We run field services for power lines, mountain huts and rescue teams, and we build our own equipment. We need a heavy-lift hexacopter cargo drone to take tools and supplies to places no vehicle reaches.

1. Carry 80 kg slung below on a ring of 12 mm bar. The sling may snatch to twice that load.
2. Release the load in flight on command, and by hand on the ground without power. A power failure must not drop it.
3. Hover for at least 8 minutes with the full load.
4. If one motor fails under full load, stay level and land under control.
5. Span in flight at most 3.4 m over everything that turns. For transport it must fit a 1.5 m circle and stand no higher than 1.1 m. The crew prepares it without tools.
6. Leave at least 450 mm of free height under the release when parked, so that a load can be attached by hand.
7. Weigh no more than 90 kg ready to fly, without load.
8. Survive a landing at three times its unloaded weight, with one side touching first.
9. Run on 14-cell lithium batteries, 51.8 V, which our chargers serve. Crews change them by hand, without tools, and no battery may exceed 8 kg.
10. Work in light rain and dust, from -10 to 40 °C, and be visible from all sides at dusk.
11. A damaged arm must be exchangeable at our base with hand tools.
12. We need 60 a year. Our shop does light machining and sheet-metal work. It can't laminate carbon fibre, though finished carbon parts may be bought.

# The design

I start with the weight, since everything hangs on it. My budget is 70 kg ready to fly: 42 kg of aircraft and four batteries of 7 kg. Aluminium where others use carbon could bring that to about 79 kg, an estimate to be checked on the scales. I size for the heavier figure: (79 + 80) × 9.81 = 1,560 N in hover, or 260 N an arm.

**Six arms, but how many rotors?**

Six single rotors would be simplest. Within 3.4 m they could be about 1.04 m across. If one stops, the opposite one must throttle back to keep the aircraft level, and four arms carry 390 N each. That is 1.5 times their normal load, so every motor would have to be sized for well over 390 N to leave something for steering.

So I put two rotors on each arm, one above and one below. With one motor dead, its partner gives 156 N, the opposite arm's two rotors share 156 N, and the other eight give 156 N each. A rotor can give 208 N. Both rotors of an arm turn one way and its neighbours' the other way, so opposite arms cancel in yaw when both are throttled. The price is hover power, because the lower rotor works in the upper one's wake.

The propellers are bought 36 x 16 inch folding blades, 916 mm across. Rotor axes at 1,050 mm from the centre leave 134 mm between neighbouring discs and give a span of 2 × (1,050 + 458) = 3,016 mm. An arm's pair gives 416 N at 4,030 rpm, so total thrust is 2,496 N, 1.6 times the loaded weight.

Each motor is a bought stator and magnet ring in our own base and bell, driving directly. Loaded hover needs an estimated 6.6 N m; the motor is rated at 7.2 and peaks at 12. That is a thin thermal margin, so the bell has twelve slots that pull air through the windings. Two 6001 bearings carry the shaft.

**An arm that folds and still carries 227 N m**

The arms fold at 505 mm from the centre. Folding downwards would make someone hold the heavy tip up while locking it. I fold sideways on a vertical pin, so the arm stays level. At 115 degrees the motors tuck in beyond the next arm's joint, and the outermost point, the end of a propeller hub, lies at about 647 mm. Each arm can swing to 90 degrees on its own, and goes further once its neighbour is out of the way.

At full thrust the joint sees 416 N × 0.545 m = 227 N m. A toggle clamp would put that on one side of the joint. A threaded sleeve, M52 x 2, holds all round and needs no tool. Even if the sleeve alone took the bending, its 2.2 mm wall under the flutes would see about 46 MPa. A spring leaf clicks up behind it once it is home, so vibration can't walk it off the thread. Hand torque can't preload the faces against the full moment, so they will work slightly at peak thrust. Wear there needs an endurance test.

The tubes are 7075, 40 mm by 2 mm wall. At the mouth of the root block the moment is 416 × 0.728 = 303 N m; with a section modulus of 2,161 mm³ that is 140 MPa, well below the yield of about 500. That doesn't settle fatigue at this edge, which has to be worked out and then loaded in the endurance test too. They are sawn and drilled, then bonded and riveted into turned sockets, with clamp rings at root and fold.

Each root block sits between two 4 mm laser-cut plates, 53 mm apart, with eight M6 screws in each. The root moment, 416 × 0.8025 = 334 N m, becomes 6.3 kN at each plate, or 0.79 kN a screw, carried by friction. With six screws it would be 1.05 kN, close to what an M6 grips. Tightening torque still matters, since a root that slips can work loose in flight: a slip test must prove that torque with a margin. Two dowels in an open slot of the lower plate set the direction and let the arm slide out radially.

**Power through a crowded centre**

Loaded hover takes about 46 A a motor, some 550 A. Four 30 Ah packs hold 120 Ah, so ten minutes uses 92 Ah. Two 5 mm copper bars distribute it: a plus ring, and a minus horseshoe around it, so that neither covers the other. Three hatches lie over fuses, terminals and plugs. Each motor has an 80 A fuse. Full thrust draws 104 A, so it is for short bursts only. With one motor out, the others draw roughly 104 × (156/208)^1.5 = 68 A: inside the fuse, but above rated torque, so the pilot lands at once.

The arm leads run inside the tubes and through the 18 mm bore of the fold. A bow in the centre frame gives them slack. The rotors get their signals through six plugs and buffers, each for two opposite rotors. Losing one leaves a level aircraft with ten rotors at 156 N, which carry a full load. With one plug for all upper rotors and one for all lower, a bad plug would leave six: 6 × 208 = 1,248 N against 1,560 N, and the load would have to be dropped.

**Letting go of 80 kg**

An electromagnet would drop the load when power fails. I use a pivoted hook whose tip rests on a half-round latch. The load sits 19 mm from the pivot and the latch bears near 65 mm, on a 30 degree ramp that leaves an effective arm of 56 mm, so 785 N becomes about 265 N there. That force points through the latch's axis and doesn't turn it. Turning it against friction takes 265 × 0.4 × 5 mm = 0.53 N m, plus about 0.1 for the spring; the servo is rated at 1.1. A spring returns the latch, so the hook clicks shut by hand. A lever under a printed guard frees it without power. The lever doesn't show whether the hook has caught; the crew must tug the sling. A half-caught hook can pass that and let go later, so switches must show hook and latch home before lift-off. Where they fit, and at which angles they trip, has to be worked out.

**Standing, and changing batteries**

The legs are 25 mm tubes leaning out by 19.5 degrees to skids 882 mm apart. If one skid lands first at three times 79 kg, each of its legs takes 1,162 N. Cross braces make the other side share the spreading, which leaves about 136 N m, or 222 MPa, at the leg's upper fitting. 7075 stands that. The skid is bent harder, between leg and foot: with the load at mid-foot, 1,162 N × 0.204 m over the 614 mm³ of the legs' 1.5 mm wall would be 386 MPa. So the skids have a 2 mm wall: 770 mm³ and 308 MPa, for 0.2 kg more. The braces also limit the sling to about 13 degrees of swing fore and aft. Beyond that it would chafe and drag at the aircraft, so they must move further away; where to, and what the legs then bear, has to be worked out.

Packs slide into a folded 5052 rack from both ends. Each gate stands on two tabs and is bolted by two captive spring plungers.

**Making and assembling sixty**

Sixty a year doesn't pay for dies or castings. Flat pieces are laser-cut, round ones turned, fittings milled, with drill jigs for the holes. Only the canopy and the rubber feet get moulds. Stators, magnet rings, controllers, blades, packs, plugs and bearings are bought. The lower plate is built up first with keel, bars, rack, gear and release, then closed by the upper plate. The arms then slide in, each lying on a trestle; canopy, propellers and packs follow. To exchange one, take off canopy and hatch lid, pull its plugs and remove sixteen screws. On a side arm the outer pack must come out too, to reach the innermost lower ones.

**Check against the brief**

The model below still lacks three things: hook switches, braces that clear the sling, and the strap for the folded arms. The first two hold up its release, as does the root's slip test.

1. 80 kg with snatch: missed in flight until the braces clear the sling; met at the hook. At double load the hook sees about 46 MPa in bending and the latch 117 MPa; the hook's 7075 yields near 500 and the latch's 420 steel above 300. The ring's 12 mm bar enters a 16 mm throat.
2. Release: missed until switches rule out a half-caught hook, which can let go unbidden. On command and by hand it is met by layout; torque to be tested under load. Losing power doesn't turn the latch, so a load that has caught stays on.
3. Hover of 8 minutes: ten by calculation, to be tested.
4. Motor failure: thrust suffices; control and heating to be tested.
5. Size: met. 3,016 mm span, about 1.3 m folded, 911 mm high. No tools: a 5 m webbing strap with a cam buckle, to be packed with each aircraft but not in the model yet, holds the folded arms.
6. Free height: met, 522 mm with the hook hanging open.
7. Mass: met at the estimated 79 kg, to be weighed.
8. Landing: to be tested. The legs hold by calculation only with the braces where they are now, and the skids have little margin, least of all on rough ground.
9. Batteries: met, 51.8 V and 7 kg each.
10. Weather: to be tested. Motor controllers are potted and bearings sealed, but the motors are open. Six tip lamps serve dusk; their range is to be tested, as are the packs' capacity at -10 °C and the motors' heat at 40 °C.
11. Arm exchange: met, with sixteen M6 screws and the arm's plugs to undo, by hex key and torque wrench.
12. Without laminating: met; only the blades are carbon, and they are bought. Sixty a year: not shown. About 140 turned or milled pieces an aircraft make over 8,000 a year, so their machine hours must be worked out against the shop's.

design.py (build123d, millimetres) builds the pieces and their assembly, and ends with product, the parts list, where each made piece names the folder of its shop programs. Its other words: bodies: what moves as one, the first standing still; joins: how the copies of a body hold; joints: a tree, each at 0 in the pose drawn; stops: copies that meet at the end of a range; followers: pushed along until they touch; springs: their two ends; cables: drawn only; order: each copy with the way it comes from, and how far; show: about six seconds of the product at work; limbs: a latch, tab or flap that bends as part of its piece; carries: the load of its use; yearly: how many are made in a year; spec: the ratings, loads, sizes and flows of such a product; drives: what moves each axis; tools: tool points with their payload; balances: it walks, flies, swims or balances. Part 1 of 4:

FILE: design.py
"""Heavy-lift coaxial hexacopter: six folding arms, twelve rotors, 80 kg on a release hook."""

import functools
import math
from collections import namedtuple

from build123d import *


# ---------------------------------------------------------------- layout
# Heights are measured from the plane of the arms, radii from the middle of the aircraft.
ARMS = 6
ARM_Z = 800  # plane of the arms over the ground
ROTOR_R = 1050
FOLD_R = 505
ROOT_R = 215  # inner face of a root block
TUBE_D, TUBE_WALL = 40, 2
TUBE_BORE = TUBE_D - 2 * TUBE_WALL
TUBE_SEAT = TUBE_D + 0.3  # bonded sockets, with room for the tube's tolerance and the epoxy
EDGE = 0.5  # lead-in chamfers
PITCH = {3: 0.5, 4: 0.7, 5: 0.8, 6: 1, 8: 1.25}  # metric coarse
CLEAR = {3: 3.4, 4: 4.5, 5: 5.5, 6: 6.6, 8: 9}
RIVET_D, RIVET_HOLE, RIVET_HEAD = 4, 4.1, 8.4
RIVET_GRIP = 4.3  # socket and tube wall, with the tube's curve
DOWEL_FIT = 0.02  # dowels' holes are reamed so much under for a press fit, or over for a sliding or bonded one

# ---------------------------------------------------------------- centre frame
PLATE_T = 4
FLOOR_Z, CEILING_Z = -30, 23  # faces of the room between the plates
BELLY_Z, DECK_Z = FLOOR_Z - PLATE_T, CEILING_Z + PLATE_T
PLATE_APOTHEM = 205
ROOT_L, ROOT_W, ROOT_NOSE, ROOT_STOP, ROOT_BAR, ROOT_LEAD = 65, 52, 42, 6, 80, 1
ROOT_EDGE, ROOT_ROWS = 20, (10, ROOT_L / 2, 44.5, 56.5)
ROOT_SCREWS = [(x, y) for x in ROOT_ROWS for y in (-ROOT_EDGE, ROOT_EDGE)]  # in clearance holes; their grip passes the arm's moment to the plates
ROOT_DOWEL, ROOT_DOWEL_L, ROOT_DOWELS, ROOT_SLOT = 5, 10, (10, 55), 5.2  # two dowels under the block slide into a slot of the lower plate, and set the arm's direction
WALL_R, WALL_L, WALL_T, WALL_TAB, WALL_TAB_AT = 190, 170, 2.5, 24, 50
STANDOFF_R, STANDOFF_D = 166, 8
LEAD_HOLE, GROMMET_HOLE, GROMMET_BORE = (157, 24), 20, 17
HATCH_R, HATCH_HUB, HATCH_SPOKE, HATCH_CORNER = 142, 64, 32, 12  # three hatches lie over every fuse, terminal and plug
LID_T, LID_LAP, LID_EAR, LID_SCREW_R, LID_SCREW_ANGLES = 2, 1.5, 12, 149, (-45, 0, 45)
HOOK_LEAD_HOLE = (22, -156)
COAX_HOLE = (158, 168)
ANTENNA_AT = (213, 160)
PAD_X, PAD_FRONT, PAD_REAR = 232, -148, 186  # the lower plate also roofs the rack

# ---------------------------------------------------------------- power distribution
BUS_D, BUS_HOLE, BUS_T, BUS_POST_R, BUS_PILLAR, POST_THREAD = 153, 116, 5, 67, 30, 8  # the plus bar
RETURN_R, RETURN_W, BUS_FOOT, RETURN_FEET = 118, 18, 20, (52, 128, 210, 270, 330)  # the minus bar lies round it, so that neither covers the other
MINUS_Z, PLUS_Z = FLOOR_Z + BUS_FOOT + BUS_T, FLOOR_Z + BUS_PILLAR + BUS_T  # their upper faces
FUSE_R, FUSE_Y, PACK_FUSE_R, FUSE_PITCH, FUSE_TAB = 70, 9, 89, 30, 1  # bolt-down MIDI fuses, ISO 8820-5
FUSE_POST_H = PLUS_Z - FLOOR_Z
PLUS_TAPS, MINUS_TAPS = [(4.5, 4.5), (13.5, 7)], [(31.5, 11), (23, 8)]  # outer pack, inner pack: degrees from the tail to the lug, and of its lead
TONGUE_RIM, TONGUE_HALF = 6.5, 17.7  # the plus bar's tongue for the packs' fuses: beyond their screws, and degrees to either side
RELIEF_HOLE, RELIEF_FLATS, RELIEF_HEAD, RELIEF_HEAD_H = 16, 14.2, 19, 8  # strain relief bushings
Lug = namedtuple("Lug", "hole palm thickness reach tube bore barrel")
PACK_LUG, FEED_LUG = Lug(6.4, 13, 2, 27, 9, 7, 13), Lug(5.3, 9, 1, 15, 3.4, 1.7, 6)
PACK_POST_H = FUSE_POST_H - PACK_LUG.thickness  # the lug lies under the fuse's tab, and stays there when the fuse is changed
Contact = namedtuple("Contact", "stud flats pin length head barrel reach slant")  # a screw-in pin, and the latching plug in which an arm's lead ends
PLUS_CONTACT, MINUS_CONTACT = Contact(5, 8, 5.7, 11, 15, 9, 24, 20), Contact(6, 10, 8, 14, 19, 13, 22, 40)
CONTACT_STUD, CONTACT_COLLAR, CONTACT_CAP, MINUS_CONTACT_ANGLE = 7, 4, 4, 15
FEED_R, FEED_EAR, FEED_FUSE_D, FEED_FUSE_L = 88, 11, 9, 36
FEED_SIDE, FEED_FUSE_ANGLE, FEED_LUG_ANGLE, FEED_SLANT = (-1, 1, -1), 14, 22, 45  # from the middle of a gap between two arms
PACK_LEAD_D, ARM_LEAD_D, SIGNAL_D, PACK_BEND = 9.5, 5, 2.2, 29  # 25 mm2 and 10 AWG, in silicone
BOW_SIDE, BOW_CREST, BOW_R = (-1, -1, 1, 1, -1, 1), (163, 58, 10), 22  # the slack of the arms' leads keeps clear of the packs' and the regulators'
BUNDLE_Y = -1.3  # in the fold they lie away from the pin

# ---------------------------------------------------------------- avionics
BOARD_T, HUB_BOARD_APOTHEM, BOARD_LIFT = 1.6, 62, 5
BOARD_SCREWS = [(52 * math.cos(math.radians(a)), 52 * math.sin(math.radians(a))) for a in (30, 150, 210, 330)]
BOARD_Z = DECK_Z + BOARD_LIFT
SUPPLY_SOCKET_R, CONTROLLER_SOCKETS, HOOK_SOCKET, LAMP_SOCKET_H = 69, [(x, -38) for x in (-17.5, -11.5, -5.5, 5.5, 11.5, 17.5)], (6.5, -64), 6  # where the leads plug in
CONTROLLER, DAMPER_D, DAMPER_H = (44, 64, 16), 9, 8
DAMPERS = [(x, y) for x in (-16, 16) for y in (-26, 26)]
RADIO, RADIO_Y = (70, 48, 18), 108
RECEIVER_D, RECEIVER_H, RECEIVER_X = 44, 10, 185
ANTENNA_THREAD = 13  # 7 stay free under plate and nut, of which the SMA plug's coupling nut takes 5.6
REGULATOR, REGULATOR_R, FEED_HOLE_R = (36, 26, 11), 102, 146

# ---------------------------------------------------------------- canopy
CANOPY_T, CANOPY_DRAFT, CANOPY_CORNER, CANOPY_EDGE = 2, 3, 10, 5
CANOPY_RIM_Z, CANOPY_TOP_Z, RIDGE_Z = -29, 37, 60
LOBE_R = 308
CANOPY_PLAN = [(LOBE_R, 35), (257, 36), (246, 98), (199, 102), (174, 160), (184, 250), (136, 277), (58, 222)]  # one quarter
CROWN_FOOT = [(256, 17), (188, 90), (162, 160), (129, 253), (54, 207)]
CROWN_RIDGE = [(50, 16), (49, 52), (48, 90), (46, 138), (22, 140)]
CROWN_RISE = [(0, 0), (0.35, 0.24), (0.7, 0.66), (0.88, 0.91), (1, 1)]  # way in from the foot, share of the height
BLISTER = [(86, 224, 0, 34), (72, 210, 4, 28)]  # width, length, height, corner: the plinth
HUMP = [(64, 156, 4, 26), (56, 146, 10, 23), (40, 128, 13, 17)]  # and the hump on it
RIB, RIB_Y = [(66, 32, 0, 12), (58, 22, 6, 9), (48, 12, 9, 5)], 114  # and the cross rib behind it
NOTCH_TOP, NOTCH_R, NOTCH_D, NOTCH_SWEEP = 26, 315, 50, 10
CANOPY_SCREW_R, CANOPY_POST_D, CANOPY_POST_L = 286, 7.1, 12  # self-clinching standoff M4 x 12

# ---------------------------------------------------------------- arm fold, from the faces that meet
SOCKET_D, FLANGE_D, FLANGE_L, FOLD_BORE, FOLD_WEB, FOLD_MOUTH = 44, 49.75, 16, 18, 15, 0.7
INNER_END, INNER_STOP, OUTER_END, OUTER_STOP = -107, -40, 93, 29
SLIT_W, SLIT_L = 2, 20
FOLD_ANGLE = 115
PIVOT_Y, PIVOT_D, BUSH_D, KNUCKLE, KNUCKLE_ROUND, TONGUE_T, LUG_TOP = 16.5, 6, 8, 6.5, 6, 16, 13
LUG_POCKET_Y, TONGUE_POCKET_Y = 9, 4.5
BUSH_L = 6  # each is pressed flush with its face of the tongue, and the two don't meet
FORK_GAP = TONGUE_T + 0.1
FOLD_RELIEF = round((FLANGE_D / 2 - PIVOT_Y) * math.tan(math.radians(FOLD_ANGLE / 2)) + 0.05, 2)  # its edge is the folded stop
LOCK_D, LOCK_PITCH, LOCK_FROM = 52, 2, 14  # M52 x 2, 6H/6g, on the outer socket: the sleeve is a union nut behind the inner one's flange
LOCK_RING_D, LOCK_GROOVE_W, LOCK_GROOVE_X = 41, 2.65, -19.2  # O-ring 41 x 2, greased, whose drag keeps the sleeve where it is left
SLEEVE_D, SLEEVE_BACK, SLEEVE_FRONT, SLEEVE_TRAVEL, FLUTES, FLUTE_D, FLUTE_DEPTH = 58, -22, 23, 40, 12, 14, 0.8
INNER_RIVETS = (SLEEVE_BACK - SLEEVE_TRAVEL - RIVET_HEAD / 2, -88)  # the first stops the sleeve
OUTER_RIVETS = (57, 74)
CATCH_T, CATCH_W, CATCH_L, CATCH_TAIL, CATCH_ANGLE = 0.8, 6, 34, 6, 3  # a leaf that clicks up behind the sleeve once that is home
CATCH_PLAY, CATCH_FLOOR = 0.2, SOCKET_D / 2 - 1  # it lies in a groove, under the first rivet
CATCH_X = SLEEVE_BACK - CATCH_PLAY - CATCH_L  # its bend
RING_D, RING_W, RING_EAR, RING_FOOT, RING_SCREW_Z, RING_GAP = 48, 12, 16, -31, -27.5, 3

# ---------------------------------------------------------------- arm tip, from the rotor axis
MOUNT_HALF, MOUNT_W, MOUNT_H, MOUNT_BAR, NECK_D, NECK_END = 34, 50, 46, 64, 45, 52
MOUNT_RIVETS, BASE_SCREWS, BASE_SCREW_Z = (-12, 12), (-24, 0, 24), 16
MOUNT_RECESS, MOUNT_RECESS_CORNER = (18, 14, 0.8), 3  # round each rivet
LAMP_Z, LAMP_BOARD_D, LENS_THREAD, LENS_PITCH, LENS_TIP = 38, 39.6, 42, 1.5, 70
LENS_SEAL_D, LENS_SEAL_BORE = 39, 42.2  # O-ring 39 x 2
LENS_FACETS, LENS_FACET_D, LENS_FACET_AXIS = 12, 10, [(28, 60), (16.5, 73)]  # hollow facets round the dome: radius, station
BASE_Z = MOUNT_H / 2
BASE_D, BASE_FOOT_D, BASE_TOP, CHEEK_T, CHEEK_L, CHEEK_FOOT = 104, 98, 27.5, 4, 64, 11
TOWER_D, TOWER_TOP, BASE_VENT_D = 36, 58, 12
LEAD_ROOF, LEAD_Z, LEAD_WINDOW, LEAD_WINDOW_X, LEAD_CORNER = 25.5, 22.7, 11, -39.5, 3.5  # the phase leads run under the base, which shields them from the magnet ring
BASE_VENTS = [(40.5 * math.cos(math.radians(a)), 40.5 * math.sin(math.radians(a))) for a in (65, 90, 115, 245, 270, 295)]
SHAFT_D, BEARING_D, BEARING_W, BEARING_SEAT = 12, 28, 8, 27.98  # bearing 6001, pressed into N7
BEARING_Z = (28, TOWER_TOP - BEARING_W)
STATOR_D, STATOR_H, STATOR_Z, SLOTS, MAGNETS, MAGNET_T = 96, 24, 32, 36, 42, 2
BELL_D, YOKE_BORE, YOKE_Z, YOKE_TOP, BELL_ROOF, BELL_TOP = 104, 101, 29.5, 59.5, 62, 71
BELL_RIM, BELL_BOSS, BELL_ROOM, BALANCE_SCREWS, BALANCE_R = 66.5, 16, 97, 6, 46  # each rotor is balanced by the lengths of these screws
FAN_SLOTS, FAN_W, FAN_FROM, FAN_ROOF = 12, 14, 36, 64  # the bell is a centrifugal fan, which draws air through base and stator
SPIGOT_D, SPIGOT_H, SHAFT_WASHER = 16, 4, (5.3, 15, 1)
ESC_FROM, ESC_TO, ESC_W, ESC_TOP, ESC_SKIRT, ESC_SPLIT, ESC_LEG = -162, -54, 54, 42, 12, 0.5, 11
ESC_NOSE, ESC_NOSE_Z, ESC_TAIL, ESC_CORNER, ESC_CHAMFER = -78, 32, 7, 3, 2.5
ESC_ROOM, ESC_ROOM_CORNER, ESC_ROOM_X, ESC_ROOF = (70, 39), 5.5, -116, 38
ESC_MODULE = (68, 38, 16)
ESC_SCREWS, ESC_SCREW_Y = (ESC_FROM + ESC_LEG / 2, ESC_TO - ESC_LEG / 2), 23.2
ESC_GROOVES, ESC_GROOVE_W, ESC_GROOVE_DEPTH = (-14, -7, 0, 7, 14), 3, 2
PHASE_Z, PHASE_PITCH, PHASE_WAY, PHASE_ROOF = 26.2, 7, 24, 30.2
PHASE_PLUG, SUPPLY_PLUG, PLUG_DEPTH, PLUG_WALL = (7.4, 22, 14), (14, 18, 14), 8, 1  # outside the controller, and in its sockets
TUBE_PORT_X, TUBE_PORT_D = -130, 22

# ---------------------------------------------------------------- propeller
BLADE_Z, BLADE_PIVOT, BLADE_STOW, BLADE_PITCH = 90, 38, 3, 406  # stowed 3 degrees past parallel; at 16 inch a turn, an arm's two rotors give 416 N at 4030 rpm
ROOT_D, ROOT_T, SHANK_L, BLADE_DRAFT, BLADE_WALL = 28, 12, 20, 1, 4.2
AEROFOIL = [(0, 0), (0.04, 0.36), (0.14, 0.78), (0.33, 1), (0.55, 0.86), (0.8, 0.45), (1, 0)]  # along the chord, share of the thickness
BLADE_ROWS = [  # from the pivot: station, leading edge, trailing edge, thickness, edge height, share of the pitch
    (SHANK_L, 14, -14, ROOT_T, ROOT_T, 0), (38, 15, -17, 11, 9.5, 0.3), (62, 19, -28, 8.5, 5, 0.8), (90, 26, -41, 6, 1.8, 1), (118, 31, -45, 5.4, 1.2, 1),
    (150, 31, -41, 4.9, 1.2, 1), (200, 27, -31, 4.3, 1.1, 1), (260, 24, -22, 3.6, 1, 1), (330, 18, -13, 2.9, 1, 1), (390, 12, -8, 2.3, 1, 1), (410, 9, -6, 2, 1, 1), (420, 4, -2, 1.4, 1, 1)]
PIN_D, PIN_L = 8, 25  # ISO 7379 shoulder screw 8 x 25
EYE_D, EYE_FLANGE, EYE_WALL, EYE_BUSH_L = 10, 15, 1, 5.5  # two flanged bushes 8 x 10 x 5.5 in each blade
BLADE_PLAY, BLADE_RING = 0.3, (7.8, 1.2)  # an O-ring between the bushes grips the screw, and keeps the blade where it is set
HUB_W, HUB_H, HUB_WAIST, HUB_WAIST_R, HUB_WELL_D, HUB_WELL_Y, FORK_LEAD = 32, 34, 20, 34, 8, 8, 0.4
FORK_W = ROOT_T + 2 * EYE_WALL + BLADE_PLAY
FORK_Z = BLADE_Z - BELL_TOP - FORK_W / 2
HUB_WEB = BLADE_PIVOT - (ROOT_D / 2 + HUB_W / 2 * math.sin(math.radians(BLADE_STOW))) / math.cos(math.radians(BLADE_STOW))  # stops the shank
HUB_SCREWS, HUB_SCREW_SEAT = [(x, y) for x in (-10, 10) for y in (-15, 15)], 22

# ---------------------------------------------------------------- landing gear
GEAR_D, BRACE_D, GEAR_WALL, SKID_WALL, GEAR_PLAY = 25, 20, 1.5, 2, 0.5
SKID_X, SKID_L, LEG_Y, LEG_LEAN = 441, 828, 133, 19.5
FOOT_D, FOOT_L, FOOT_END = 34, 136, 6
SKID_Z, SKID_SEAT = FOOT_D / 2, GEAR_D + 0.2
LEG_SPAN = (ARM_Z + BELLY_Z - SKID_Z) / math.cos(math.radians(LEG_LEAN))  # skid axis to lower plate
LEG_X = SKID_X - LEG_SPAN * math.sin(math.radians(LEG_LEAN))
FITTING_W, FITTING_L, FITTING_STOP, FITTING_RIVET, FITTING_FILLET = 30, 92, 34, 76, 8
SOCKET_ROUND, TEE_ROUND, BRACE_Z, STUB_H, STUB_END, STUB_DEPTH, STUB_RIVET = 5, 10, 55, 25, -72, 28, -58
LEG_FLANGE, LEG_FLANGE_T, LEG_SCREWS, RACK_SCREWS = (-26, 38), 18, (-19, 2, 31), (-6.5, 18.5)

# ---------------------------------------------------------------- rack, boxes and packs
SHEET_T, BEND_R = 2, 3
RACK_L, RACK_W, RACK_H = 478, 2 * LEG_Y - FITTING_W, 125
RACK_Z = BELLY_Z - RACK_H
VENT_PITCH, SLOT_W, SLOT_L, SLOT_ROWS = 22.5, 11, 26, (30, 72)
BOX_W, BOX_DEPTH, BOX_H, BOX_FLANGE, BOX_HOLE, BOX_ROWS, BOX_RIVETS = 206, 138, 88, 22, 15, (14, 39, 64), (24, 72)
BOX_RIVET_X = BOX_W / 2 + 14
BUTTON_AT = (110, 44)  # from the rack's wall and from the box's lower edge
PACK, PACK_PLUG_Z, PACK_WINDOW = (109, 218, 116), 36, (24, 44)
PACK_PLUG, PACK_SOCKET, PACK_POLES = (18, 24, 38), (15, 12, 34), 19  # upright, minus above plus
PACK_PAD, PACK_PAD_AT, PACK_PAD_Z, PAD_SQUEEZED = (190, 20, 8), (110, 97), 98, 7
CLINCH_HOLE, KEY_HOLE = 6.4, 10  # for the M5 nuts; for the key to the side arms' innermost screws
GATE_H, GATE_FLANGE, GATE_TAB, GATE_TAB_L, GATE_TAB_Y, GATE_PLAY = 114, 21, 24, 4, 60, 2  # its flanges pass the plungers' rivets
PLUNGER_AT, PLUNGER_HOLE, PLUNGER_PIN, PLUNGER_OUT, PLUNGER_L = (222, 88), 8.3, 6, 5, 10  # two sprung pins in the rack's walls bolt each gate

# ---------------------------------------------------------------- cargo release
KEEL_T, KEEL_BAR, KEEL_TONGUE, KEEL_FOOT, KEEL_BOLTS = 15, 26, 90, -184, (-88, -32, 32, 88)
PACK_X = [side * (KEEL_T / 2 + PACK[0] * row) for side, row in ((-1, 1.5), (-1, 0.5), (1, 0.5), (1, 1.5))]
GATE_X = KEEL_T / 2 + 2 * PACK[0] + PAD_SQUEEZED  # inner face
HOOK_CHEEK_T, HOOK_CHEEK_Y, HOOK_CHEEK_Z, HOOK_BOLTS, THROAT = 5, (-38, 85), (-161, -244), [(-28, -172), (28, -172)], (16, 1, -188)
HOOK_PIVOT, HOOK_H, HOOK_L, HOOK_T, HOOK_BORE, STOP_PIN = (-18, -212), 16, 66, KEEL_T - 0.8, PIN_D + 0.03, 6
HOOK_LIFT, HOOK_SWING, HOOK_RAMP, HOOK_BITE = 2, 90, 30, 0.8  # degrees past shut, and open, where it leaves the whole throat free; the ramp under the tip, and how far from its end the latch bears
LATCH_D, LATCH_RUN, LATCH_TURN, LATCH_HEAD, LATCH_BUSH_D, LATCH_BUSH_L = 10, 9.98, 90, 16, 12, 6
LATCH_PLAY, LATCH_HEAD_H = 1, 2.8  # latch and hook have end play for the keel, which is plate as rolled, and for the bushes' lengths
DOG_TOOTH, DOG_BODY, DOG_PLAY, SPLINE_D, SPLINE_H, SPLINE_TEETH = 3.8, 3.3, 0.3, 5.9, 3.8, 25
LEVER_T, LEVER_W, LEVER_L, LEVER_ANGLE, LEVER_SEAT, LEVER_FLAT, LEVER_POST_R = 3, 13, 24, 45, 8, 3, 11.5
LEVER_WASHER, FINGER_POST_L = (4.3, 12, 1), 16
GUARD_Y, GUARD_Z, GUARD_H, GUARD_T, GUARD_CORNER, GUARD_BOSS = (39, 84), (-174, -243), 25.5, 2, 5.5, 9  # inside the cheek's outline, and clear of a ring that swings
GUARD_SLOT, GUARD_SLOT_BEHIND, GUARD_DRAIN = 14, 15, (8, 3)  # the slot begins so many degrees behind the finger's post
SPRING_D, SPRING_WIRE, SPRING_COILS, SPRING_FREE, SPRING_X, SPRING_PLAY = 9, 0.8, 13, 18, -23.7, 0.2
SERVO_EARS, SERVO_SPACER, SERVO_EAR_T = [(x, y) for x in (-34.85, 14.65) for y in (-5, 5)], 18, 2.5
CHEEK_X = KEEL_T / 2 + HOOK_CHEEK_T


# ================================================================ shared features
Drilled = namedtuple("Drilled", "at along d depth tap tap_depth ream sink", defaults=(0, 0, 0, 0))
LOW = (Align.CENTER, Align.CENTER, Align.MIN)
HIGH = (Align.CENTER, Align.CENTER, Align.MAX)


def turned(point, degrees):
    """A point of a plane, turned about the origin."""
    c, s = math.cos(math.radians(degrees)), math.sin(math.radians(degrees))
    return (point[0] * c - point[1] * s, point[0] * s + point[1] * c)


def tapped(at, along, size, length):
    """A thread of that length, in a hole drilled two pitches deeper."""
    return Drilled(at, along, round(size - PITCH[size], 1), length + 2 * PITCH[size], size, length)


def reamed(at, along, diameter, depth, lead_in=0):
    return Drilled(at, along, round(diameter - 0.2, 1), depth, ream=diameter, sink=lead_in and round(diameter + 2 * lead_in, 1))


def drill(holes):
    """Cuts drilled, tapped and reamed holes, with the drill's point, into the part being built."""
    cutters = []
    for hole in holes:
        mouth, length = (hole.tap, hole.tap_depth) if hole.tap else (hole.ream, hole.depth)
        side = [(mouth, 0), (mouth, length), (hole.d, length)] if mouth else [(hole.d, 0)]
        if hole.sink:
            side[:1] = [(hole.sink, 0), (side[0][0], (hole.sink - side[0][0]) / 2)]
        section = half_section(list(dict.fromkeys([(0, 0), *side, (hole.d, hole.depth), (0, hole.depth + 0.3 * hole.d)])))
        cutters.append(Plane(hole.at, z_dir=hole.along) * revolve(section, Axis.Z, mode=Mode.PRIVATE))
    add(cutters, mode=Mode.SUBTRACT)


def half_section(points, axis=Axis.Z):
    """The face that is revolved, from (diameter, station) points; a third value is the radius of an arc that ends there."""
    with BuildSketch(Plane.XZ if axis == Axis.Z else Plane.YX) as section:
        with BuildLine():
            for a, b in zip(points, points[1:] + points[:1]):
                if len(b) == 3:
                    RadiusArc((a[0] / 2, a[1]), (b[0] / 2, b[1]), b[2])
                else:
                    Line((a[0] / 2, a[1]), (b[0] / 2, b[1]))
        make_face()
    return section.sketch


def rounded_outline(points, radius):
    """A polygon with round corners."""
    with BuildSketch() as outline:
        Polygon(*points, align=None)
        fillet(outline.vertices(), radius)
    return outline.sketch


def four_quarters(quarter):
    half = quarter + [(-x, y) for x, y in reversed(quarter)]
    return half + [(-x, -y) for x, y in half]


def cross_rivets(stations, radius, depth):
    """Rivet holes in both sides of a piece that lies along x."""
    return [Drilled((x, side * radius, 0), (0, -side, 0), RIVET_HOLE, depth) for x in stations for side in (1, -1)]


def make_tube(diameter, wall, length, holes):
    with BuildPart() as tube:
        with BuildSketch(Plane.YZ):
            Circle(diameter / 2)
            Circle(diameter / 2 - wall, mode=Mode.SUBTRACT)
        extrude(amount=length)
        drill(holes)
    return tube.part


# ================================================================ centre frame
ARM_ANGLES = [360 / ARMS * k for k in range(ARMS)]
GAP_ANGLES = [a + 180 / ARMS for a in ARM_ANGLES]
LEG_CORNERS = [(1, -1), (1, 1), (-1, 1), (-1, -1)]
LEG_SCREW_POINTS = [(sx * (LEG_X + x), sy * LEG_Y) for sx, sy in LEG_CORNERS for x in LEG_SCREWS]
CANOPY_SCREW_POINTS = [turned((CANOPY_SCREW_R, 0), a) for a in ARM_ANGLES]
FEED_ANGLES = GAP_ANGLES[0::2]  # where the three regulators are fed
HATCH_ANGLES, TAIL = GAP_ANGLES[1::2], GAP_ANGLES[1]
LID_SCREW_POINTS = [turned((LID_SCREW_R, 0), a + b) for a in HATCH_ANGLES for b in LID_SCREW_ANGLES]
BUS_POSTS, RETURN_POSTS = [turned((BUS_POST_R, 0), a) for a in HATCH_ANGLES], [turned((RETURN_R, 0), a) for a in RETURN_FEET]
FUSE_POSTS = [turned((FUSE_R + FUSE_PITCH, side * FUSE_Y), a) for a in ARM_ANGLES for side in (1, -1)]


def pack_taps(radius, taps):
    """The four packs' lugs on one pole, from left to right: the screw, and the direction of the lead."""
    return [(turned((radius, 0), TAIL + side * angle), TAIL + side * lean) for side in (1, -1) for angle, lean in taps[::side]]


PACK_PLUS, PACK_MINUS = pack_taps(PACK_FUSE_R + FUSE_PITCH, PLUS_TAPS), pack_taps(RETURN_R, MINUS_TAPS)
PACK_POSTS = [at for at, _ in PACK_PLUS]
RELIEF_POINTS = [tuple(Vector(at) + turned((PACK_LUG.reach + PACK_BEND, 0), lean))[:2] for at, lean in PACK_MINUS + PACK_PLUS]
LOWER_LEAD_HOLES = [HOOK_LEAD_HOLE, COAX_HOLE, (-COAX_HOLE[0], COAX_HOLE[1])]
UPPER_LEAD_HOLES = [HOOK_LEAD_HOLE, *(turned((LEAD_HOLE[0], bow * LEAD_HOLE[1]), a) for a, bow in zip(ARM_ANGLES, BOW_SIDE)), *(turned((FEED_HOLE_R, 0), a) for a in FEED_ANGLES)]


def plate_outline(extra=()):
    """What both centre plates have: the hexagon with six lobes, root screws, standoffs and wall slots."""
    with BuildSketch() as plate:
        RegularPolygon(PLATE_APOTHEM, ARMS, major_radius=False)
        with PolarLocations(ROOT_R + ROOT_L / 2, ARMS):
            Rectangle(ROOT_L, ROOT_W + 2)
        add(list(extra))
        fillet(plate.vertices(), 4)
        with PolarLocations(ROOT_R, ARMS), Locations(*ROOT_SCREWS):
            Circle(CLEAR[6] / 2, mode=Mode.SUBTRACT)
        with PolarLocations(STANDOFF_R, ARMS, GAP_ANGLES[0]):
            Circle(CLEAR[4] / 2, mode=Mode.SUBTRACT)
        with PolarLocations(WALL_R, ARMS, GAP_ANGLES[0]), Locations((0, WALL_TAB_AT), (0, -WALL_TAB_AT)):
            Rectangle(WALL_T + 0.4, WALL_TAB + 0.4, mode=Mode.SUBTRACT)
    return plate.sketch


LOWER_PLATE_HOLES = [tapped((x, y, PLATE_T), (0, 0, -1), size, PLATE_T + 2) for size, posts in ((6, PACK_POSTS), (5, FUSE_POSTS), (4, BUS_POSTS + RETURN_POSTS)) for x, y in posts]


def lower_plate_blank():
    with BuildSketch() as roof, Locations((0, (PAD_FRONT + PAD_REAR) / 2)):
        Rectangle(2 * PAD_X, PAD_REAR - PAD_FRONT)
    with BuildSketch() as relief:
        Circle(RELIEF_HOLE / 2)
        Rectangle(RELIEF_FLATS, RELIEF_HOLE, mode=Mode.INTERSECT)
    with BuildSketch() as slot:  # its end stops the inner dowel, its mouth is flared
        SlotCenterPoint((ROOT_L, 0), (ROOT_DOWELS[0] + (ROOT_SLOT - ROOT_DOWEL) / 2, 0), ROOT_SLOT)
        Polygon((ROOT_L - ROOT_SLOT, 0), (ROOT_L, -ROOT_SLOT), (ROOT_L, ROOT_SLOT), align=None)
    with BuildSketch() as blank:
        add(plate_outline([roof.sketch]))
        for diameter, points in (
            (CLEAR[5], LEG_SCREW_POINTS),
            (CLEAR[8], [(0, y) for y in KEEL_BOLTS]),
            (GROMMET_HOLE, LOWER_LEAD_HOLES),
            (6.5, [ANTENNA_AT, (-ANTENNA_AT[0], ANTENNA_AT[1])]),  # SMA bulkhead
        ):
            with Locations(*points):
                Circle(diameter / 2, mode=Mode.SUBTRACT)
        with Locations(*RELIEF_POINTS):
            add(relief.sketch, mode=Mode.SUBTRACT)
        with PolarLocations(ROOT_R, ARMS):
            add(slot.sketch, mode=Mode.SUBTRACT)
    return blank.sketch


def make_lower_plate():
    with BuildPart() as plate:
        extrude(lower_plate_blank(), amount=PLATE_T)
        drill(LOWER_PLATE_HOLES)
    return plate.part


UPPER_PLATE_HOLES = [tapped((x, y, PLATE_T), (0, 0, -1), size, PLATE_T + 1.5) for size, points in ((3, BOARD_SCREWS), (4, LID_SCREW_POINTS)) for x, y in points]
UPPER_PLATE_HOLES += [Drilled((x, y, PLATE_T), (0, 0, -1), CANOPY_POST_D, PLATE_T + 1) for x, y in CANOPY_SCREW_POINTS]


def hatch_outline():
    """A hatch that lies along x, between the hub board and two spokes."""
    with BuildSketch() as hatch:
        Circle(HATCH_R)
        RegularPolygon(HATCH_HUB, ARMS, major_radius=False, mode=Mode.SUBTRACT)
        with PolarLocations(-HATCH_SPOKE / 2, 2, 180 - GAP_ANGLES[0], 4 * GAP_ANGLES[0]):
            Rectangle(2 * HATCH_R, 2 * HATCH_R, align=(Align.MIN, Align.CENTER), mode=Mode.SUBTRACT)
        fillet(hatch.vertices().filter_by(lambda v: abs(v.Y) > 1), HATCH_CORNER)
    return hatch.sketch


def upper_plate_blank():
    with BuildSketch() as tongues:  # they carry the canopy
        with PolarLocations(CANOPY_SCREW_R - 6, ARMS):
            Rectangle(30, 22)
    with BuildSketch() as blank:
        add(plate_outline([tongues.sketch]))
        with Locations(*UPPER_LEAD_HOLES):
            Circle(GROMMET_HOLE / 2, mode=Mode.SUBTRACT)
        with PolarLocations(0, len(HATCH_ANGLES), HATCH_ANGLES[0]):
            add(hatch_outline(), mode=Mode.SUBTRACT)
    return blank.sketch


def make_upper_plate():
    with BuildPart() as plate:
        extrude(upper_plate_blank(), amount=PLATE_T)
        drill(UPPER_PLATE_HOLES)
    return plate.part


def make_hatch_lid():
    with BuildPart() as lid:
        with BuildSketch():
            add(offset(hatch_outline(), LID_LAP, mode=Mode.PRIVATE))
            with Locations(*[Rot(0, 0, a) * Pos(LID_SCREW_R, 0) for a in LID_SCREW_ANGLES]):
                SlotCenterPoint((-LID_EAR / 2, 0), (0, 0), LID_EAR)
                Circle(CLEAR[4] / 2, mode=Mode.SUBTRACT)
        extrude(amount=LID_T)
    return lid.part


def make_side_wall():
    height = CEILING_Z - FLOOR_Z
    with BuildPart() as wall:
        with BuildSketch():
            Rectangle(WALL_L, height)
            with Locations((WALL_TAB_AT, 0), (-WALL_TAB_AT, 0)):
                Rectangle(WALL_TAB, height + 2 * PLATE_T - 1)
        extrude(amount=WALL_T)
    return wall.part


STANDOFF_HOLES = [tapped((0, 0, z), (0, 0, way), 4, 9) for z, way in ((0, 1), (CEILING_Z - FLOOR_Z, -1))]


def make_standoff():
    with BuildPart() as standoff:
        Cylinder(STANDOFF_D / 2, CEILING_Z - FLOOR_Z, align=LOW)
        chamfer(standoff.edges().filter_by(GeomType.CIRCLE), EDGE)
        drill(STANDOFF_HOLES)
    return standoff.part


ROOT_END = ROOT_L + ROOT_NOSE
ROOT_OUTSIDE = [(ROOT_BAR, 0), (ROOT_BAR, ROOT_L), (SOCKET_D, ROOT_L), (SOCKET_D, ROOT_END - EDGE), (SOCKET_D - 2 * EDGE, ROOT_END)]
ROOT_INSIDE = [(TUBE_SEAT + 2 * EDGE, ROOT_END), (TUBE_SEAT, ROOT_END - EDGE), (TUBE_SEAT, ROOT_STOP), (TUBE_BORE, ROOT_STOP), (TUBE_BORE, 0)]
ROOT_FACES, ROOT_DOWEL_IN = ((CEILING_Z, -1), (FLOOR_Z, 1)), ROOT_DOWEL_L - PLATE_T
ROOT_THREADS = [tapped((x, y, z), (0, 0, way), 6, 9.5) for x, y in ROOT_SCREWS for z, way in ROOT_FACES]
ROOT_DOWEL_HOLES = [reamed((x, 0, FLOOR_Z), (0, 0, 1), ROOT_DOWEL - DOWEL_FIT, ROOT_DOWEL_IN + 1.5, 0.3) for x in ROOT_DOWELS]
ROOT_HOLES = ROOT_THREADS + ROOT_DOWEL_HOLES + cross_rivets([ROOT_L / 2], ROOT_W / 2, 8)


def make_root_block():
    with BuildPart() as block:
        revolve(half_section(ROOT_OUTSIDE + ROOT_INSIDE, Axis.X), Axis.X)
        with Locations((0, 0, (CEILING_Z + FLOOR_Z) / 2)):
            Box(2 * ROOT_END, ROOT_W, CEILING_Z - FLOOR_Z, mode=Mode.INTERSECT)
        chamfer(block.faces().sort_by(Axis.X)[0].outer_wire().edges(), ROOT_LEAD)  # it slides in between the plates
        with BuildSketch(Plane.XY.offset(-SOCKET_D / 2)), Locations((ROOT_END, 0)):
            SlotOverall(2 * SLIT_L, SLIT_W)
        extrude(amount=5, mode=Mode.SUBTRACT)
        drill(ROOT_HOLES)
    return block.part


def bar_threads(size, points):
    return [tapped((x, y, 0), (0, 0, -1), size, BUS_T + 2) for x, y in points]


FEED_FUSE_ANGLES, FEED_LUG_ANGLES = ([a + side * off for a, side in zip(FEED_ANGLES, FEED_SIDE)] for off in (FEED_FUSE_ANGLE, FEED_LUG_ANGLE))
MINUS_PIN_POINTS = [turned((RETURN_R, 0), a + bow * MINUS_CONTACT_ANGLE) for a, bow in zip(ARM_ANGLES, BOW_SIDE)]
BUS_HOLES = bar_threads(5, [turned((FUSE_R, side * FUSE_Y), a) for a in ARM_ANGLES for side in (1, -1)] + [turned((FEED_R, 0), a) for a in FEED_FUSE_ANGLES])
BUS_HOLES += bar_threads(6, [at for at, _ in pack_taps(PACK_FUSE_R, PLUS_TAPS)])
RETURN_HOLES = bar_threads(5, [turned((RETURN_R, 0), a) for a in FEED_LUG_ANGLES]) + bar_threads(6, MINUS_PIN_POINTS + [at for at, _ in PACK_MINUS])


def busbar_blank():
    """A ring, with a tongue for the packs' fuses between the two rear arms, and an ear for each regulator's."""
    with BuildSketch() as tongue:
        Polygon((0, 0), *[turned((BUS_D, 0), TAIL + side * TONGUE_HALF) for side in (-1, 1)], align=None)
        Circle(PACK_FUSE_R + TONGUE_RIM, mode=Mode.INTERSECT)
        fillet(tongue.vertices(), 3)
    with BuildSketch() as blank:
        Circle(BUS_D / 2)
        add(tongue.sketch)
        with Locations(*[Rot(0, 0, a) for a in FEED_FUSE_ANGLES]):
            SlotCenterPoint((BUS_D / 2, 0), (FEED_R, 0), FEED_EAR)
        Circle(BUS_HOLE / 2, mode=Mode.SUBTRACT)
        with Locations(*BUS_POSTS):
            Circle(CLEAR[4] / 2, mode=Mode.SUBTRACT)
    return blank.sketch


def make_busbar():
    """Its upper face lies on z = 0."""
    with BuildPart() as bar:
        extrude(busbar_blank(), amount=BUS_T, dir=(0, 0, -1))
        drill(BUS_HOLES)
    return bar.part


def return_bar_blank():
    """A horseshoe, open where the packs' plus leads come in."""
    gap = MINUS_TAPS[1][0]
    with BuildSketch() as blank:
        with BuildLine(mode=Mode.PRIVATE):
            middle = CenterArc((0, 0), RETURN_R, TAIL + gap, 360 - 2 * gap)
        SlotArc(middle, RETURN_W)
        with Locations(*RETURN_POSTS):
            Circle(CLEAR[4] / 2, mode=Mode.SUBTRACT)
    return blank.sketch


def make_return_bar():
    """Its upper face lies on z = 0."""
    with BuildPart() as bar:
        extrude(return_bar_blank(), amount=BUS_T, dir=(0, 0, -1))
        drill(RETURN_HOLES)
    return bar.part


def make_hub_board():
    with BuildPart() as board:
        with BuildSketch():
            RegularPolygon(HUB_BOARD_APOTHEM, ARMS, major_radius=False, rotation=GAP_ANGLES[0])
            with Locations(*BOARD_SCREWS):
                Circle(1.6, mode=Mode.SUBTRACT)
        extrude(amount=BOARD_T)
    return board.part


# ================================================================ canopy
def canopy_body(wall=0.0):
    """The canopy as a solid: its outside, or the room inside a wall."""
    plan = rounded_outline(four_quarters(CANOPY_PLAN), CANOPY_CORNER)
    plan = offset(plan, -wall) if wall else plan
    crown = []
    for way, rise in CROWN_RISE:
        quarter = [(a[0] + (b[0] - a[0]) * way, a[1] + (b[1] - a[1]) * way) for a, b in zip(CROWN_FOOT, CROWN_RIDGE)]
        crown.append(Pos(0, 0, CANOPY_TOP_Z - wall + (RIDGE_Z - CANOPY_TOP_Z) * rise) * rounded_outline(four_quarters(quarter), 12))
    with BuildPart() as body:
        extrude(Pos(0, 0, CANOPY_RIM_Z) * plan, amount=CANOPY_TOP_Z - CANOPY_RIM_Z - wall, dir=(0, 0, 1), taper=CANOPY_DRAFT)
        fillet(body.faces().sort_by(Axis.Z)[-1].edges(), CANOPY_EDGE - wall)
        loft(crown)
        for rows, y in ((BLISTER, 0), (HUMP, 0), (RIB, RIB_Y)):
            for width, length, height, corner in rows:
                with BuildSketch(Plane.XY.offset(RIDGE_Z + height - wall)), Locations((0, y)):
                    RectangleRounded(width - wall, length - wall, corner - wall / 2)
            loft()
    return body.part


CANOPY_HOLES = [Drilled((x, y, CANOPY_TOP_Z), (0, 0, -1), CLEAR[4], 4) for x, y in CANOPY_SCREW_POINTS]


def make_canopy():
    outside, room = canopy_body(), canopy_body(CANOPY_T)
    with BuildPart() as canopy:
        add(outside)
        add(room, mode=Mode.SUBTRACT)
        with BuildSketch(Plane.XY.offset(NOTCH_TOP)), PolarLocations(NOTCH_R, ARMS):
            SlotCenterToCenter(NOTCH_SWEEP, NOTCH_D, rotation=90)
        extrude(amount=CANOPY_RIM_Z - NOTCH_TOP - 1, mode=Mode.SUBTRACT)
        drill(CANOPY_HOLES)
    return canopy.part


# ================================================================ arm
INNER_TUBE_R, OUTER_TUBE_R = ROOT_R + ROOT_STOP, FOLD_R + OUTER_STOP
INNER_TUBE_L, OUTER_TUBE_L = FOLD_R + INNER_STOP - INNER_TUBE_R, ROTOR_R + MOUNT_HALF - OUTER_TUBE_R
INNER_TUBE_HOLES = cross_rivets([ROOT_L / 2 - ROOT_STOP] + [FOLD_R + x - INNER_TUBE_R for x in INNER_RIVETS], TUBE_D / 2, 4)
OUTER_TUBE_HOLES = cross_rivets([x - OUTER_STOP for x in OUTER_RIVETS] + [ROTOR_R + x - OUTER_TUBE_R for x in MOUNT_RIVETS], TUBE_D / 2, 4)
OUTER_TUBE_HOLES += [Drilled((ROTOR_R + TUBE_PORT_X - OUTER_TUBE_R, 0, side * TUBE_D / 2), (0, 0, -side), TUBE_PORT_D, 7) for side in (1, -1)]


def make_inner_tube():
    return make_tube(TUBE_D, TUBE_WALL, INNER_TUBE_L, INNER_TUBE_HOLES)


def make_outer_tube():
    return make_tube(TUBE_D, TUBE_WALL, OUTER_TUBE_L, OUTER_TUBE_HOLES)


def socket_inside(end, stop):
    """The bore of a fold socket, from its mouth to the end of its knuckle."""
    way = math.copysign(1, end)
    return [(TUBE_SEAT + 2 * EDGE, end), (TUBE_SEAT, end - way * EDGE), (TUBE_SEAT, stop), (TUBE_BORE, stop), (TUBE_BORE, way * (FOLD_WEB + 7)), (FOLD_BORE, way * FOLD_WEB), (FOLD_BORE, -way * KNUCKLE)]


INNER_OUTSIDE = [(FLANGE_D, KNUCKLE), (FLANGE_D, -FLANGE_L), (SOCKET_D, -FLANGE_L), (SOCKET_D, INNER_END + EDGE), (SOCKET_D - 2 * EDGE, INNER_END)]
OUTER_OUTSIDE = [(FLANGE_D, -KNUCKLE), (FLANGE_D, LOCK_FROM), (LOCK_D, LOCK_FROM + 1.2), (LOCK_D, SLEEVE_FRONT + 1), (SOCKET_D, SLEEVE_FRONT + 4), (SOCKET_D, OUTER_END - EDGE), (SOCKET_D - 2 * EDGE, OUTER_END)]
INNER_SOCKET_HOLES = cross_rivets(INNER_RIVETS, SOCKET_D / 2, 4) + [reamed((0, PIVOT_Y, LUG_TOP), (0, 0, -1), PIVOT_D + DOWEL_FIT, 2 * LUG_TOP + 2)]
OUTER_SOCKET_HOLES = cross_rivets(OUTER_RIVETS, SOCKET_D / 2, 4) + [reamed((0, PIVOT_Y, TONGUE_T / 2), (0, 0, -1), BUSH_D, TONGUE_T + 2)]
CATCH_ENDS = (INNER_RIVETS[0] - CATCH_TAIL, CATCH_X + CATCH_L)
CATCH_MID, CATCH_GROOVE = sum(CATCH_ENDS) / 2, (CATCH_ENDS[1] - CATCH_ENDS[0] + 2 * CATCH_PLAY, CATCH_W + 2 * CATCH_PLAY)


def beside_knuckle(edge, half_height):
    """What is milled away above and below a knuckle, seen along the arm."""
    with BuildSketch() as room:
        with Locations((edge + 15, half_height + 15), (edge + 15, -half_height - 15)):
            RectangleRounded(30, 30, 3.5)
    return room.sketch


def shape_knuckle(socket, way):
    """Cuts the face that meets the other socket, and rounds every edge that the leads pass; the knuckle stands toward `way` along x."""
    fillet(socket.edges().filter_by(GeomType.CIRCLE).group_by(Axis.X)[-1 if way > 0 else 0].sort_by(SortBy.RADIUS)[-1], KNUCKLE_ROUND)
    with BuildSketch() as beside:
        with Locations((way * KNUCKLE, PIVOT_Y - KNUCKLE + KNUCKLE_ROUND)):
            Rectangle(2 * KNUCKLE, SLEEVE_D, align=(Align.CENTER, Align.MAX))
        with Locations((0, PIVOT_Y - KNUCKLE)):
            RectangleRounded(2 * KNUCKLE, SLEEVE_D, KNUCKLE_ROUND, align=(Align.CENTER, Align.MIN), mode=Mode.SUBTRACT)
    extrude(beside.sketch, amount=SLEEVE_D / 2, both=True, mode=Mode.SUBTRACT)
    revolve(half_section([(0, 0), (FOLD_BORE + 2 * FOLD_MOUTH, 0), (FOLD_BORE, -way * FOLD_MOUTH), (0, -way * FOLD_MOUTH)], Axis.X), Axis.X, mode=Mode.SUBTRACT)


def make_inner_socket():
    with BuildPart() as socket:
        revolve(half_section(INNER_OUTSIDE + socket_inside(INNER_END, INNER_STOP), Axis.X), Axis.X)
        shape_knuckle(socket, 1)
        with BuildSketch(Plane.YZ.offset(-FOLD_RELIEF)):  # two lugs are left
            add(beside_knuckle(LUG_POCKET_Y, LUG_TOP))
            Rectangle(SLEEVE_D / 2, FORK_GAP, align=(Align.MIN, Align.CENTER))
        extrude(amount=FOLD_RELIEF + KNUCKLE, mode=Mode.SUBTRACT)
        with BuildSketch(Plane.YZ.offset(LOCK_GROOVE_X)):
            Circle(FLANGE_D)
            Circle(LOCK_RING_D / 2, mode=Mode.SUBTRACT)
        extrude(amount=LOCK_GROOVE_W / 2, both=True, mode=Mode.SUBTRACT)
        with BuildSketch(Plane.XY.offset(-SOCKET_D / 2)), Locations((INNER_END, 0)):
            SlotOverall(2 * SLIT_L, SLIT_W)
        extrude(amount=5, mode=Mode.SUBTRACT)
        with BuildSketch(Plane.XZ.offset(CATCH_FLOOR)), Locations((CATCH_MID, 0)):
            SlotOverall(*CATCH_GROOVE)
        extrude(amount=5, mode=Mode.SUBTRACT)
        drill(INNER_SOCKET_HOLES)
    return socket.part


def make_outer_socket():
    with BuildPart() as socket:
        revolve(half_section(OUTER_OUTSIDE + socket_inside(OUTER_END, OUTER_STOP), Axis.X), Axis.X)
        shape_knuckle(socket, -1)
        with BuildSketch(Plane.YZ.offset(FOLD_RELIEF)):  # the tongue is left
            add(beside_knuckle(TONGUE_POCKET_Y, TONGUE_T / 2))
        extrude(amount=-FOLD_RELIEF - KNUCKLE, mode=Mode.SUBTRACT)
        with BuildSketch(Plane.XY.offset(-SOCKET_D / 2)), Locations((OUTER_END, 0)):
            SlotOverall(2 * SLIT_L, SLIT_W)
        extrude(amount=5, mode=Mode.SUBTRACT)
        drill(OUTER_SOCKET_HOLES)
    return socket.part


SLEEVE_BORE, SLEEVE_NECK, SLEEVE_THREAD_TO = FLANGE_D + 0.1, SOCKET_D + 0.5, LOCK_FROM - LOCK_PITCH
SLEEVE_OUTSIDE = [(SLEEVE_D - 4, SLEEVE_BACK), (SLEEVE_D, SLEEVE_BACK + 4), (SLEEVE_D, SLEEVE_FRONT - 1), (SLEEVE_D - 2, SLEEVE_FRONT)]

SLEEVE_INSIDE = [(LOCK_D, SLEEVE_FRONT), (LOCK_D, SLEEVE_THREAD_TO), (SLEEVE_BORE, SLEEVE_THREAD_TO), (SLEEVE_BORE, -FLANGE_L),
                 (SLEEVE_NECK + 2 * EDGE, -FLANGE_L), (SLEEVE_NECK, -FLANGE_L - 1), (SLEEVE_NECK, SLEEVE_BACK)]
FLUTE_R = SLEEVE_D / 2 - FLUTE_DEPTH + FLUTE_D / 2


def make_lock_sleeve():
    with BuildPart() as sleeve:
        revolve(half_section(SLEEVE_OUTSIDE + SLEEVE_INSIDE), Axis.Z)
        with PolarLocations(FLUTE_R, FLUTES):
            Cylinder(FLUTE_D / 2, 2 * SLEEVE_D, mode=Mode.SUBTRACT)
    return sleeve.part


def catch_blank():
    """The leaf in the flat, with its bend on the y axis."""
    with BuildSketch() as blank:
        with Locations((CATCH_MID - CATCH_X, 0)):
            SlotOverall(CATCH_ENDS[1] - CATCH_ENDS[0], CATCH_W)
        with Locations((INNER_RIVETS[0] - CATCH_X, 0)):
            Circle(RIVET_HOLE / 2, mode=Mode.SUBTRACT)
    return blank.sketch


def make_sleeve_catch():
    rise = [(-CATCH_L, 0), (0, 0), turned((CATCH_L + 1, 0), CATCH_ANGLE)]
    with BuildPart() as catch:
        with BuildSketch(Plane.XZ):
            Polygon(*rise, *[(x, z + CATCH_T) for x, z in rise[::-1]], align=None)
        extrude(amount=CATCH_W, both=True)
        extrude(catch_blank(), amount=CATCH_W, mode=Mode.INTERSECT)
    return catch.part


RING_HOLES = [Drilled((-RING_EAR / 2, RING_SCREW_Z, RING_W / 2), (1, 0, 0), CLEAR[3], RING_EAR / 2 - 0.5), tapped((RING_EAR / 2, RING_SCREW_Z, RING_W / 2), (-1, 0, 0), 3, RING_EAR / 2 - 0.5)._replace(depth=RING_EAR / 2 + 0.3)]


def ring_outline():
    with BuildSketch() as outline:
        Circle(RING_D / 2)
        Rectangle(RING_EAR, -RING_FOOT, align=(Align.CENTER, Align.MAX))
        fillet(outline.vertices().filter_by(lambda v: RING_FOOT + 1 < v.Y < -1), 3.5)
        fillet(outline.vertices().group_by(Axis.Y)[0], 1)
    return outline.sketch


def make_clamp_ring():
    with BuildPart() as ring:
        with BuildSketch():
            add(ring_outline())
            Circle(SOCKET_D / 2, mode=Mode.SUBTRACT)
            Rectangle(RING_GAP, -RING_FOOT, align=(Align.CENTER, Align.MAX), mode=Mode.SUBTRACT)
        extrude(amount=RING_W)
        drill(RING_HOLES)
    return ring.part


# ================================================================ arm tip
LENS_THREAD_FROM, LENS_THREAD_TO = LAMP_Z + 3, NECK_END - 3
MOUNT_OUTSIDE = [(MOUNT_BAR, -MOUNT_HALF), (MOUNT_BAR, MOUNT_HALF), (NECK_D, MOUNT_HALF), (NECK_D, NECK_END)]
MOUNT_LAMP_BORE = [(LENS_SEAL_BORE + 0.8, NECK_END), (LENS_SEAL_BORE, NECK_END - 0.6), (LENS_SEAL_BORE, LENS_THREAD_TO), (LENS_THREAD, LENS_THREAD_TO), (LENS_THREAD, LENS_THREAD_FROM), (LENS_SEAL_BORE, LENS_THREAD_FROM), (LENS_SEAL_BORE, LAMP_Z), (TUBE_BORE, LAMP_Z)]
MOUNT_TUBE_BORE = [(TUBE_BORE, MOUNT_HALF), (TUBE_SEAT, MOUNT_HALF), (TUBE_SEAT, EDGE - MOUNT_HALF), (TUBE_SEAT + 2 * EDGE, -MOUNT_HALF)]
MOUNT_HOLES = cross_rivets(MOUNT_RIVETS, MOUNT_W / 2 - MOUNT_RECESS[2], 6)
MOUNT_HOLES += [tapped((x, side * MOUNT_W / 2, z), (0, -side, 0), 4, 7.2) for x in BASE_SCREWS for z in (BASE_SCREW_Z, -BASE_SCREW_Z) for side in (1, -1)]


def make_motor_mount():
    with BuildPart() as mount:
        revolve(half_section(MOUNT_OUTSIDE + MOUNT_LAMP_BORE + MOUNT_TUBE_BORE, Axis.X), Axis.X)
        Box(2 * NECK_END, MOUNT_W, MOUNT_H, mode=Mode.INTERSECT)
        with BuildSketch(*[Plane.XZ.offset(side * MOUNT_W / 2) for side in (1, -1)]), Locations(*[(x, 0) for x in MOUNT_RIVETS]):
            RectangleRounded(*MOUNT_RECESS[:2], MOUNT_RECESS_CORNER)
        extrude(amount=MOUNT_RECESS[2], both=True, mode=Mode.SUBTRACT)
        drill(MOUNT_HOLES)
    return mount.part


LENS_FOOT = LAMP_Z + BOARD_T  # it clamps the lamp board
LENS_OUTSIDE = [(LENS_SEAL_D, LENS_FOOT), (LENS_SEAL_D, LENS_THREAD_FROM), (LENS_THREAD, LENS_THREAD_FROM + 1.5), (LENS_THREAD, LENS_THREAD_TO), (LENS_SEAL_D, LENS_THREAD_TO), (LENS_SEAL_D, NECK_END),
                (NECK_D, NECK_END), (NECK_D, NECK_END + 5), (26, LENS_TIP - 2, -13), (0, LENS_TIP, -44)]
LENS_INSIDE = [(0, LENS_TIP - 4), (16, LENS_TIP - 4), (16, LENS_TIP - 6), (24, LENS_TIP - 6), (24, LENS_TIP - 9), (30, LENS_TIP - 9), (30, LENS_TIP - 13), (35, LENS_TIP - 13), (35, LENS_FOOT)]  # its steps spread the light


def make_lamp_lens():
    start, end = (Vector(radius, 0, station) for radius, station in LENS_FACET_AXIS)
    with BuildPart() as lens:
        revolve(half_section(LENS_OUTSIDE + LENS_INSIDE), Axis.Z)
        with PolarLocations(0, LENS_FACETS), Locations(Plane(start, x_dir=(0, 1, 0), z_dir=end - start)):
            Cylinder(LENS_FACET_D / 2, (end - start).length, align=LOW, mode=Mode.SUBTRACT)
    return lens.part


def make_lamp_board():
    with BuildPart() as board:
        Cylinder(LAMP_BOARD_D / 2, BOARD_T, align=LOW)
    return board.part


CHEEK_GAP = MOUNT_W + 0.1
BASE_UNDERSIDE = [(BASE_FOOT_D, CHEEK_FOOT), (BASE_FOOT_D, BASE_Z), (BASE_D, LEAD_ROOF)]
BASE_OUTSIDE = [(BASE_D, BASE_TOP - EDGE), (BASE_D - 2 * EDGE, BASE_TOP), (TOWER_D + 6, BASE_TOP), (TOWER_D + 6, STATOR_Z), (TOWER_D, STATOR_Z), (TOWER_D, TOWER_TOP - EDGE), (TOWER_D - 2 * EDGE, TOWER_TOP)]
BASE_INSIDE = [(BEARING_D + 2 * EDGE, TOWER_TOP), (BEARING_SEAT, TOWER_TOP - EDGE), (BEARING_SEAT, BEARING_Z[1]), (BEARING_D - 3, BEARING_Z[1]), (BEARING_D - 3, BEARING_Z[0] + BEARING_W),
               (BEARING_SEAT, BEARING_Z[0] + BEARING_W), (BEARING_SEAT, BEARING_Z[0]), (BEARING_D + 1, BEARING_Z[0] - 1), (BEARING_D + 1, CHEEK_FOOT)]
BASE_HOLES = [Drilled((x, side * (CHEEK_GAP / 2 + CHEEK_T), BASE_SCREW_Z), (0, -side, 0), CLEAR[4], CHEEK_T + 1) for x in BASE_SCREWS for side in (1, -1)]


def make_motor_base():
    with BuildPart() as base:
        revolve(half_section(BASE_UNDERSIDE + BASE_OUTSIDE + BASE_INSIDE), Axis.Z)
        with BuildSketch(Plane.XY.offset(BASE_Z)):  # two cheeks straddle the mount
            Circle(BASE_D)
            with GridLocations(0, CHEEK_GAP + CHEEK_T, 1, 2):
                Rectangle(CHEEK_L, CHEEK_T, mode=Mode.SUBTRACT)
        extrude(amount=CHEEK_FOOT - BASE_Z, mode=Mode.SUBTRACT)
        with BuildSketch(Plane.XY.offset(BASE_Z)):
            with Locations(*BASE_VENTS):
                Circle(BASE_VENT_D / 2)
            with Locations((LEAD_WINDOW_X, 0)):
                RectangleRounded(LEAD_WINDOW, PHASE_WAY, LEAD_CORNER)
        extrude(amount=BASE_TOP - BASE_Z, mode=Mode.SUBTRACT)
        with Locations((LEAD_WINDOW_X, 0, BASE_Z)):  # channel for the phase leads
            Box(BASE_D / 2, PHASE_WAY, LEAD_ROOF - BASE_Z, align=(Align.MAX, Align.CENTER, Align.MIN), mode=Mode.SUBTRACT)
        drill(BASE_HOLES)
    return base.part


BELL_SEAT, BELL_SPIGOT, BELL_SPIGOT_Z = TOWER_TOP, YOKE_BORE - 0.06, STATOR_Z + STATOR_H + 0.4  # the boss stands on the upper bearing's inner ring
BELL_OUTSIDE = [(BELL_SPIGOT - 0.6, BELL_SPIGOT_Z), (BELL_SPIGOT, BELL_SPIGOT_Z + 0.5), (BELL_SPIGOT, YOKE_TOP), (BELL_D, YOKE_TOP), (BELL_D, BELL_RIM - 1), (BELL_D - 2, BELL_RIM),
                (2 * BALANCE_R - 8, BELL_RIM), (56, BELL_TOP - 2.5), (50, BELL_TOP)]
BELL_INSIDE = [(SHAFT_D + 1.4, BELL_TOP), (SHAFT_D, BELL_TOP - 0.7), (SHAFT_D, BELL_SEAT), (BELL_BOSS, BELL_SEAT), (BELL_BOSS, BELL_ROOF), (BELL_ROOM, BELL_ROOF), (BELL_ROOM, BELL_SPIGOT_Z)]
BELL_HOLES = [tapped((x, y, BELL_TOP), (0, 0, -1), 4, BELL_TOP - BELL_ROOF + 1.5) for x, y in HUB_SCREWS]
BALANCE_HOLES = [tapped((*turned((BALANCE_R, 0), 360 / BALANCE_SCREWS * (k + 0.5)), BELL_RIM), (0, 0, -1), 3, BELL_RIM - BELL_ROOF + 1) for k in range(BALANCE_SCREWS)]


def make_motor_bell():
    with BuildPart() as bell:
        revolve(half_section(BELL_OUTSIDE + BELL_INSIDE), Axis.Z)
        with BuildSketch(Plane.XY.offset(FAN_ROOF)), PolarLocations(BELL_D / 2, FAN_SLOTS, 180 / FAN_SLOTS):
            SlotOverall(BELL_D - 2 * FAN_FROM, FAN_W)
        extrude(amount=BELL_SPIGOT_Z - FAN_ROOF, mode=Mode.SUBTRACT)
        drill(BELL_HOLES + BALANCE_HOLES)
    return bell.part


# A screw in the shaft's end clamps both inner rings, the spacer and the bell, so that thrust meets a shoulder either way up
SHAFT_END, SHAFT_RUN, SHAFT_PRESS = BEARING_Z[0] + 0.5, SHAFT_D - 0.01, SHAFT_D + 0.03
SHAFT_HOLE = tapped((0, 0, SHAFT_END), (0, 0, 1), 5, 10)
SHAFT_OUTSIDE = [(SHAFT_RUN - 2 * EDGE, SHAFT_END), (SHAFT_RUN, SHAFT_END + EDGE), (SHAFT_RUN, BELL_SEAT), (SHAFT_PRESS, BELL_SEAT), (SHAFT_PRESS, BELL_TOP - 0.6),
                 (SHAFT_PRESS + 1.2, BELL_TOP, 0.6), (SPIGOT_D - 0.04, BELL_TOP), (SPIGOT_D - 0.04, BELL_TOP + SPIGOT_H - EDGE), (SPIGOT_D - 1, BELL_TOP + SPIGOT_H)]


def make_motor_shaft():
    with BuildPart() as shaft:
        revolve(half_section([(0, SHAFT_END)] + SHAFT_OUTSIDE + [(0, BELL_TOP + SPIGOT_H)]), Axis.Z)
        drill([SHAFT_HOLE])
    return shaft.part
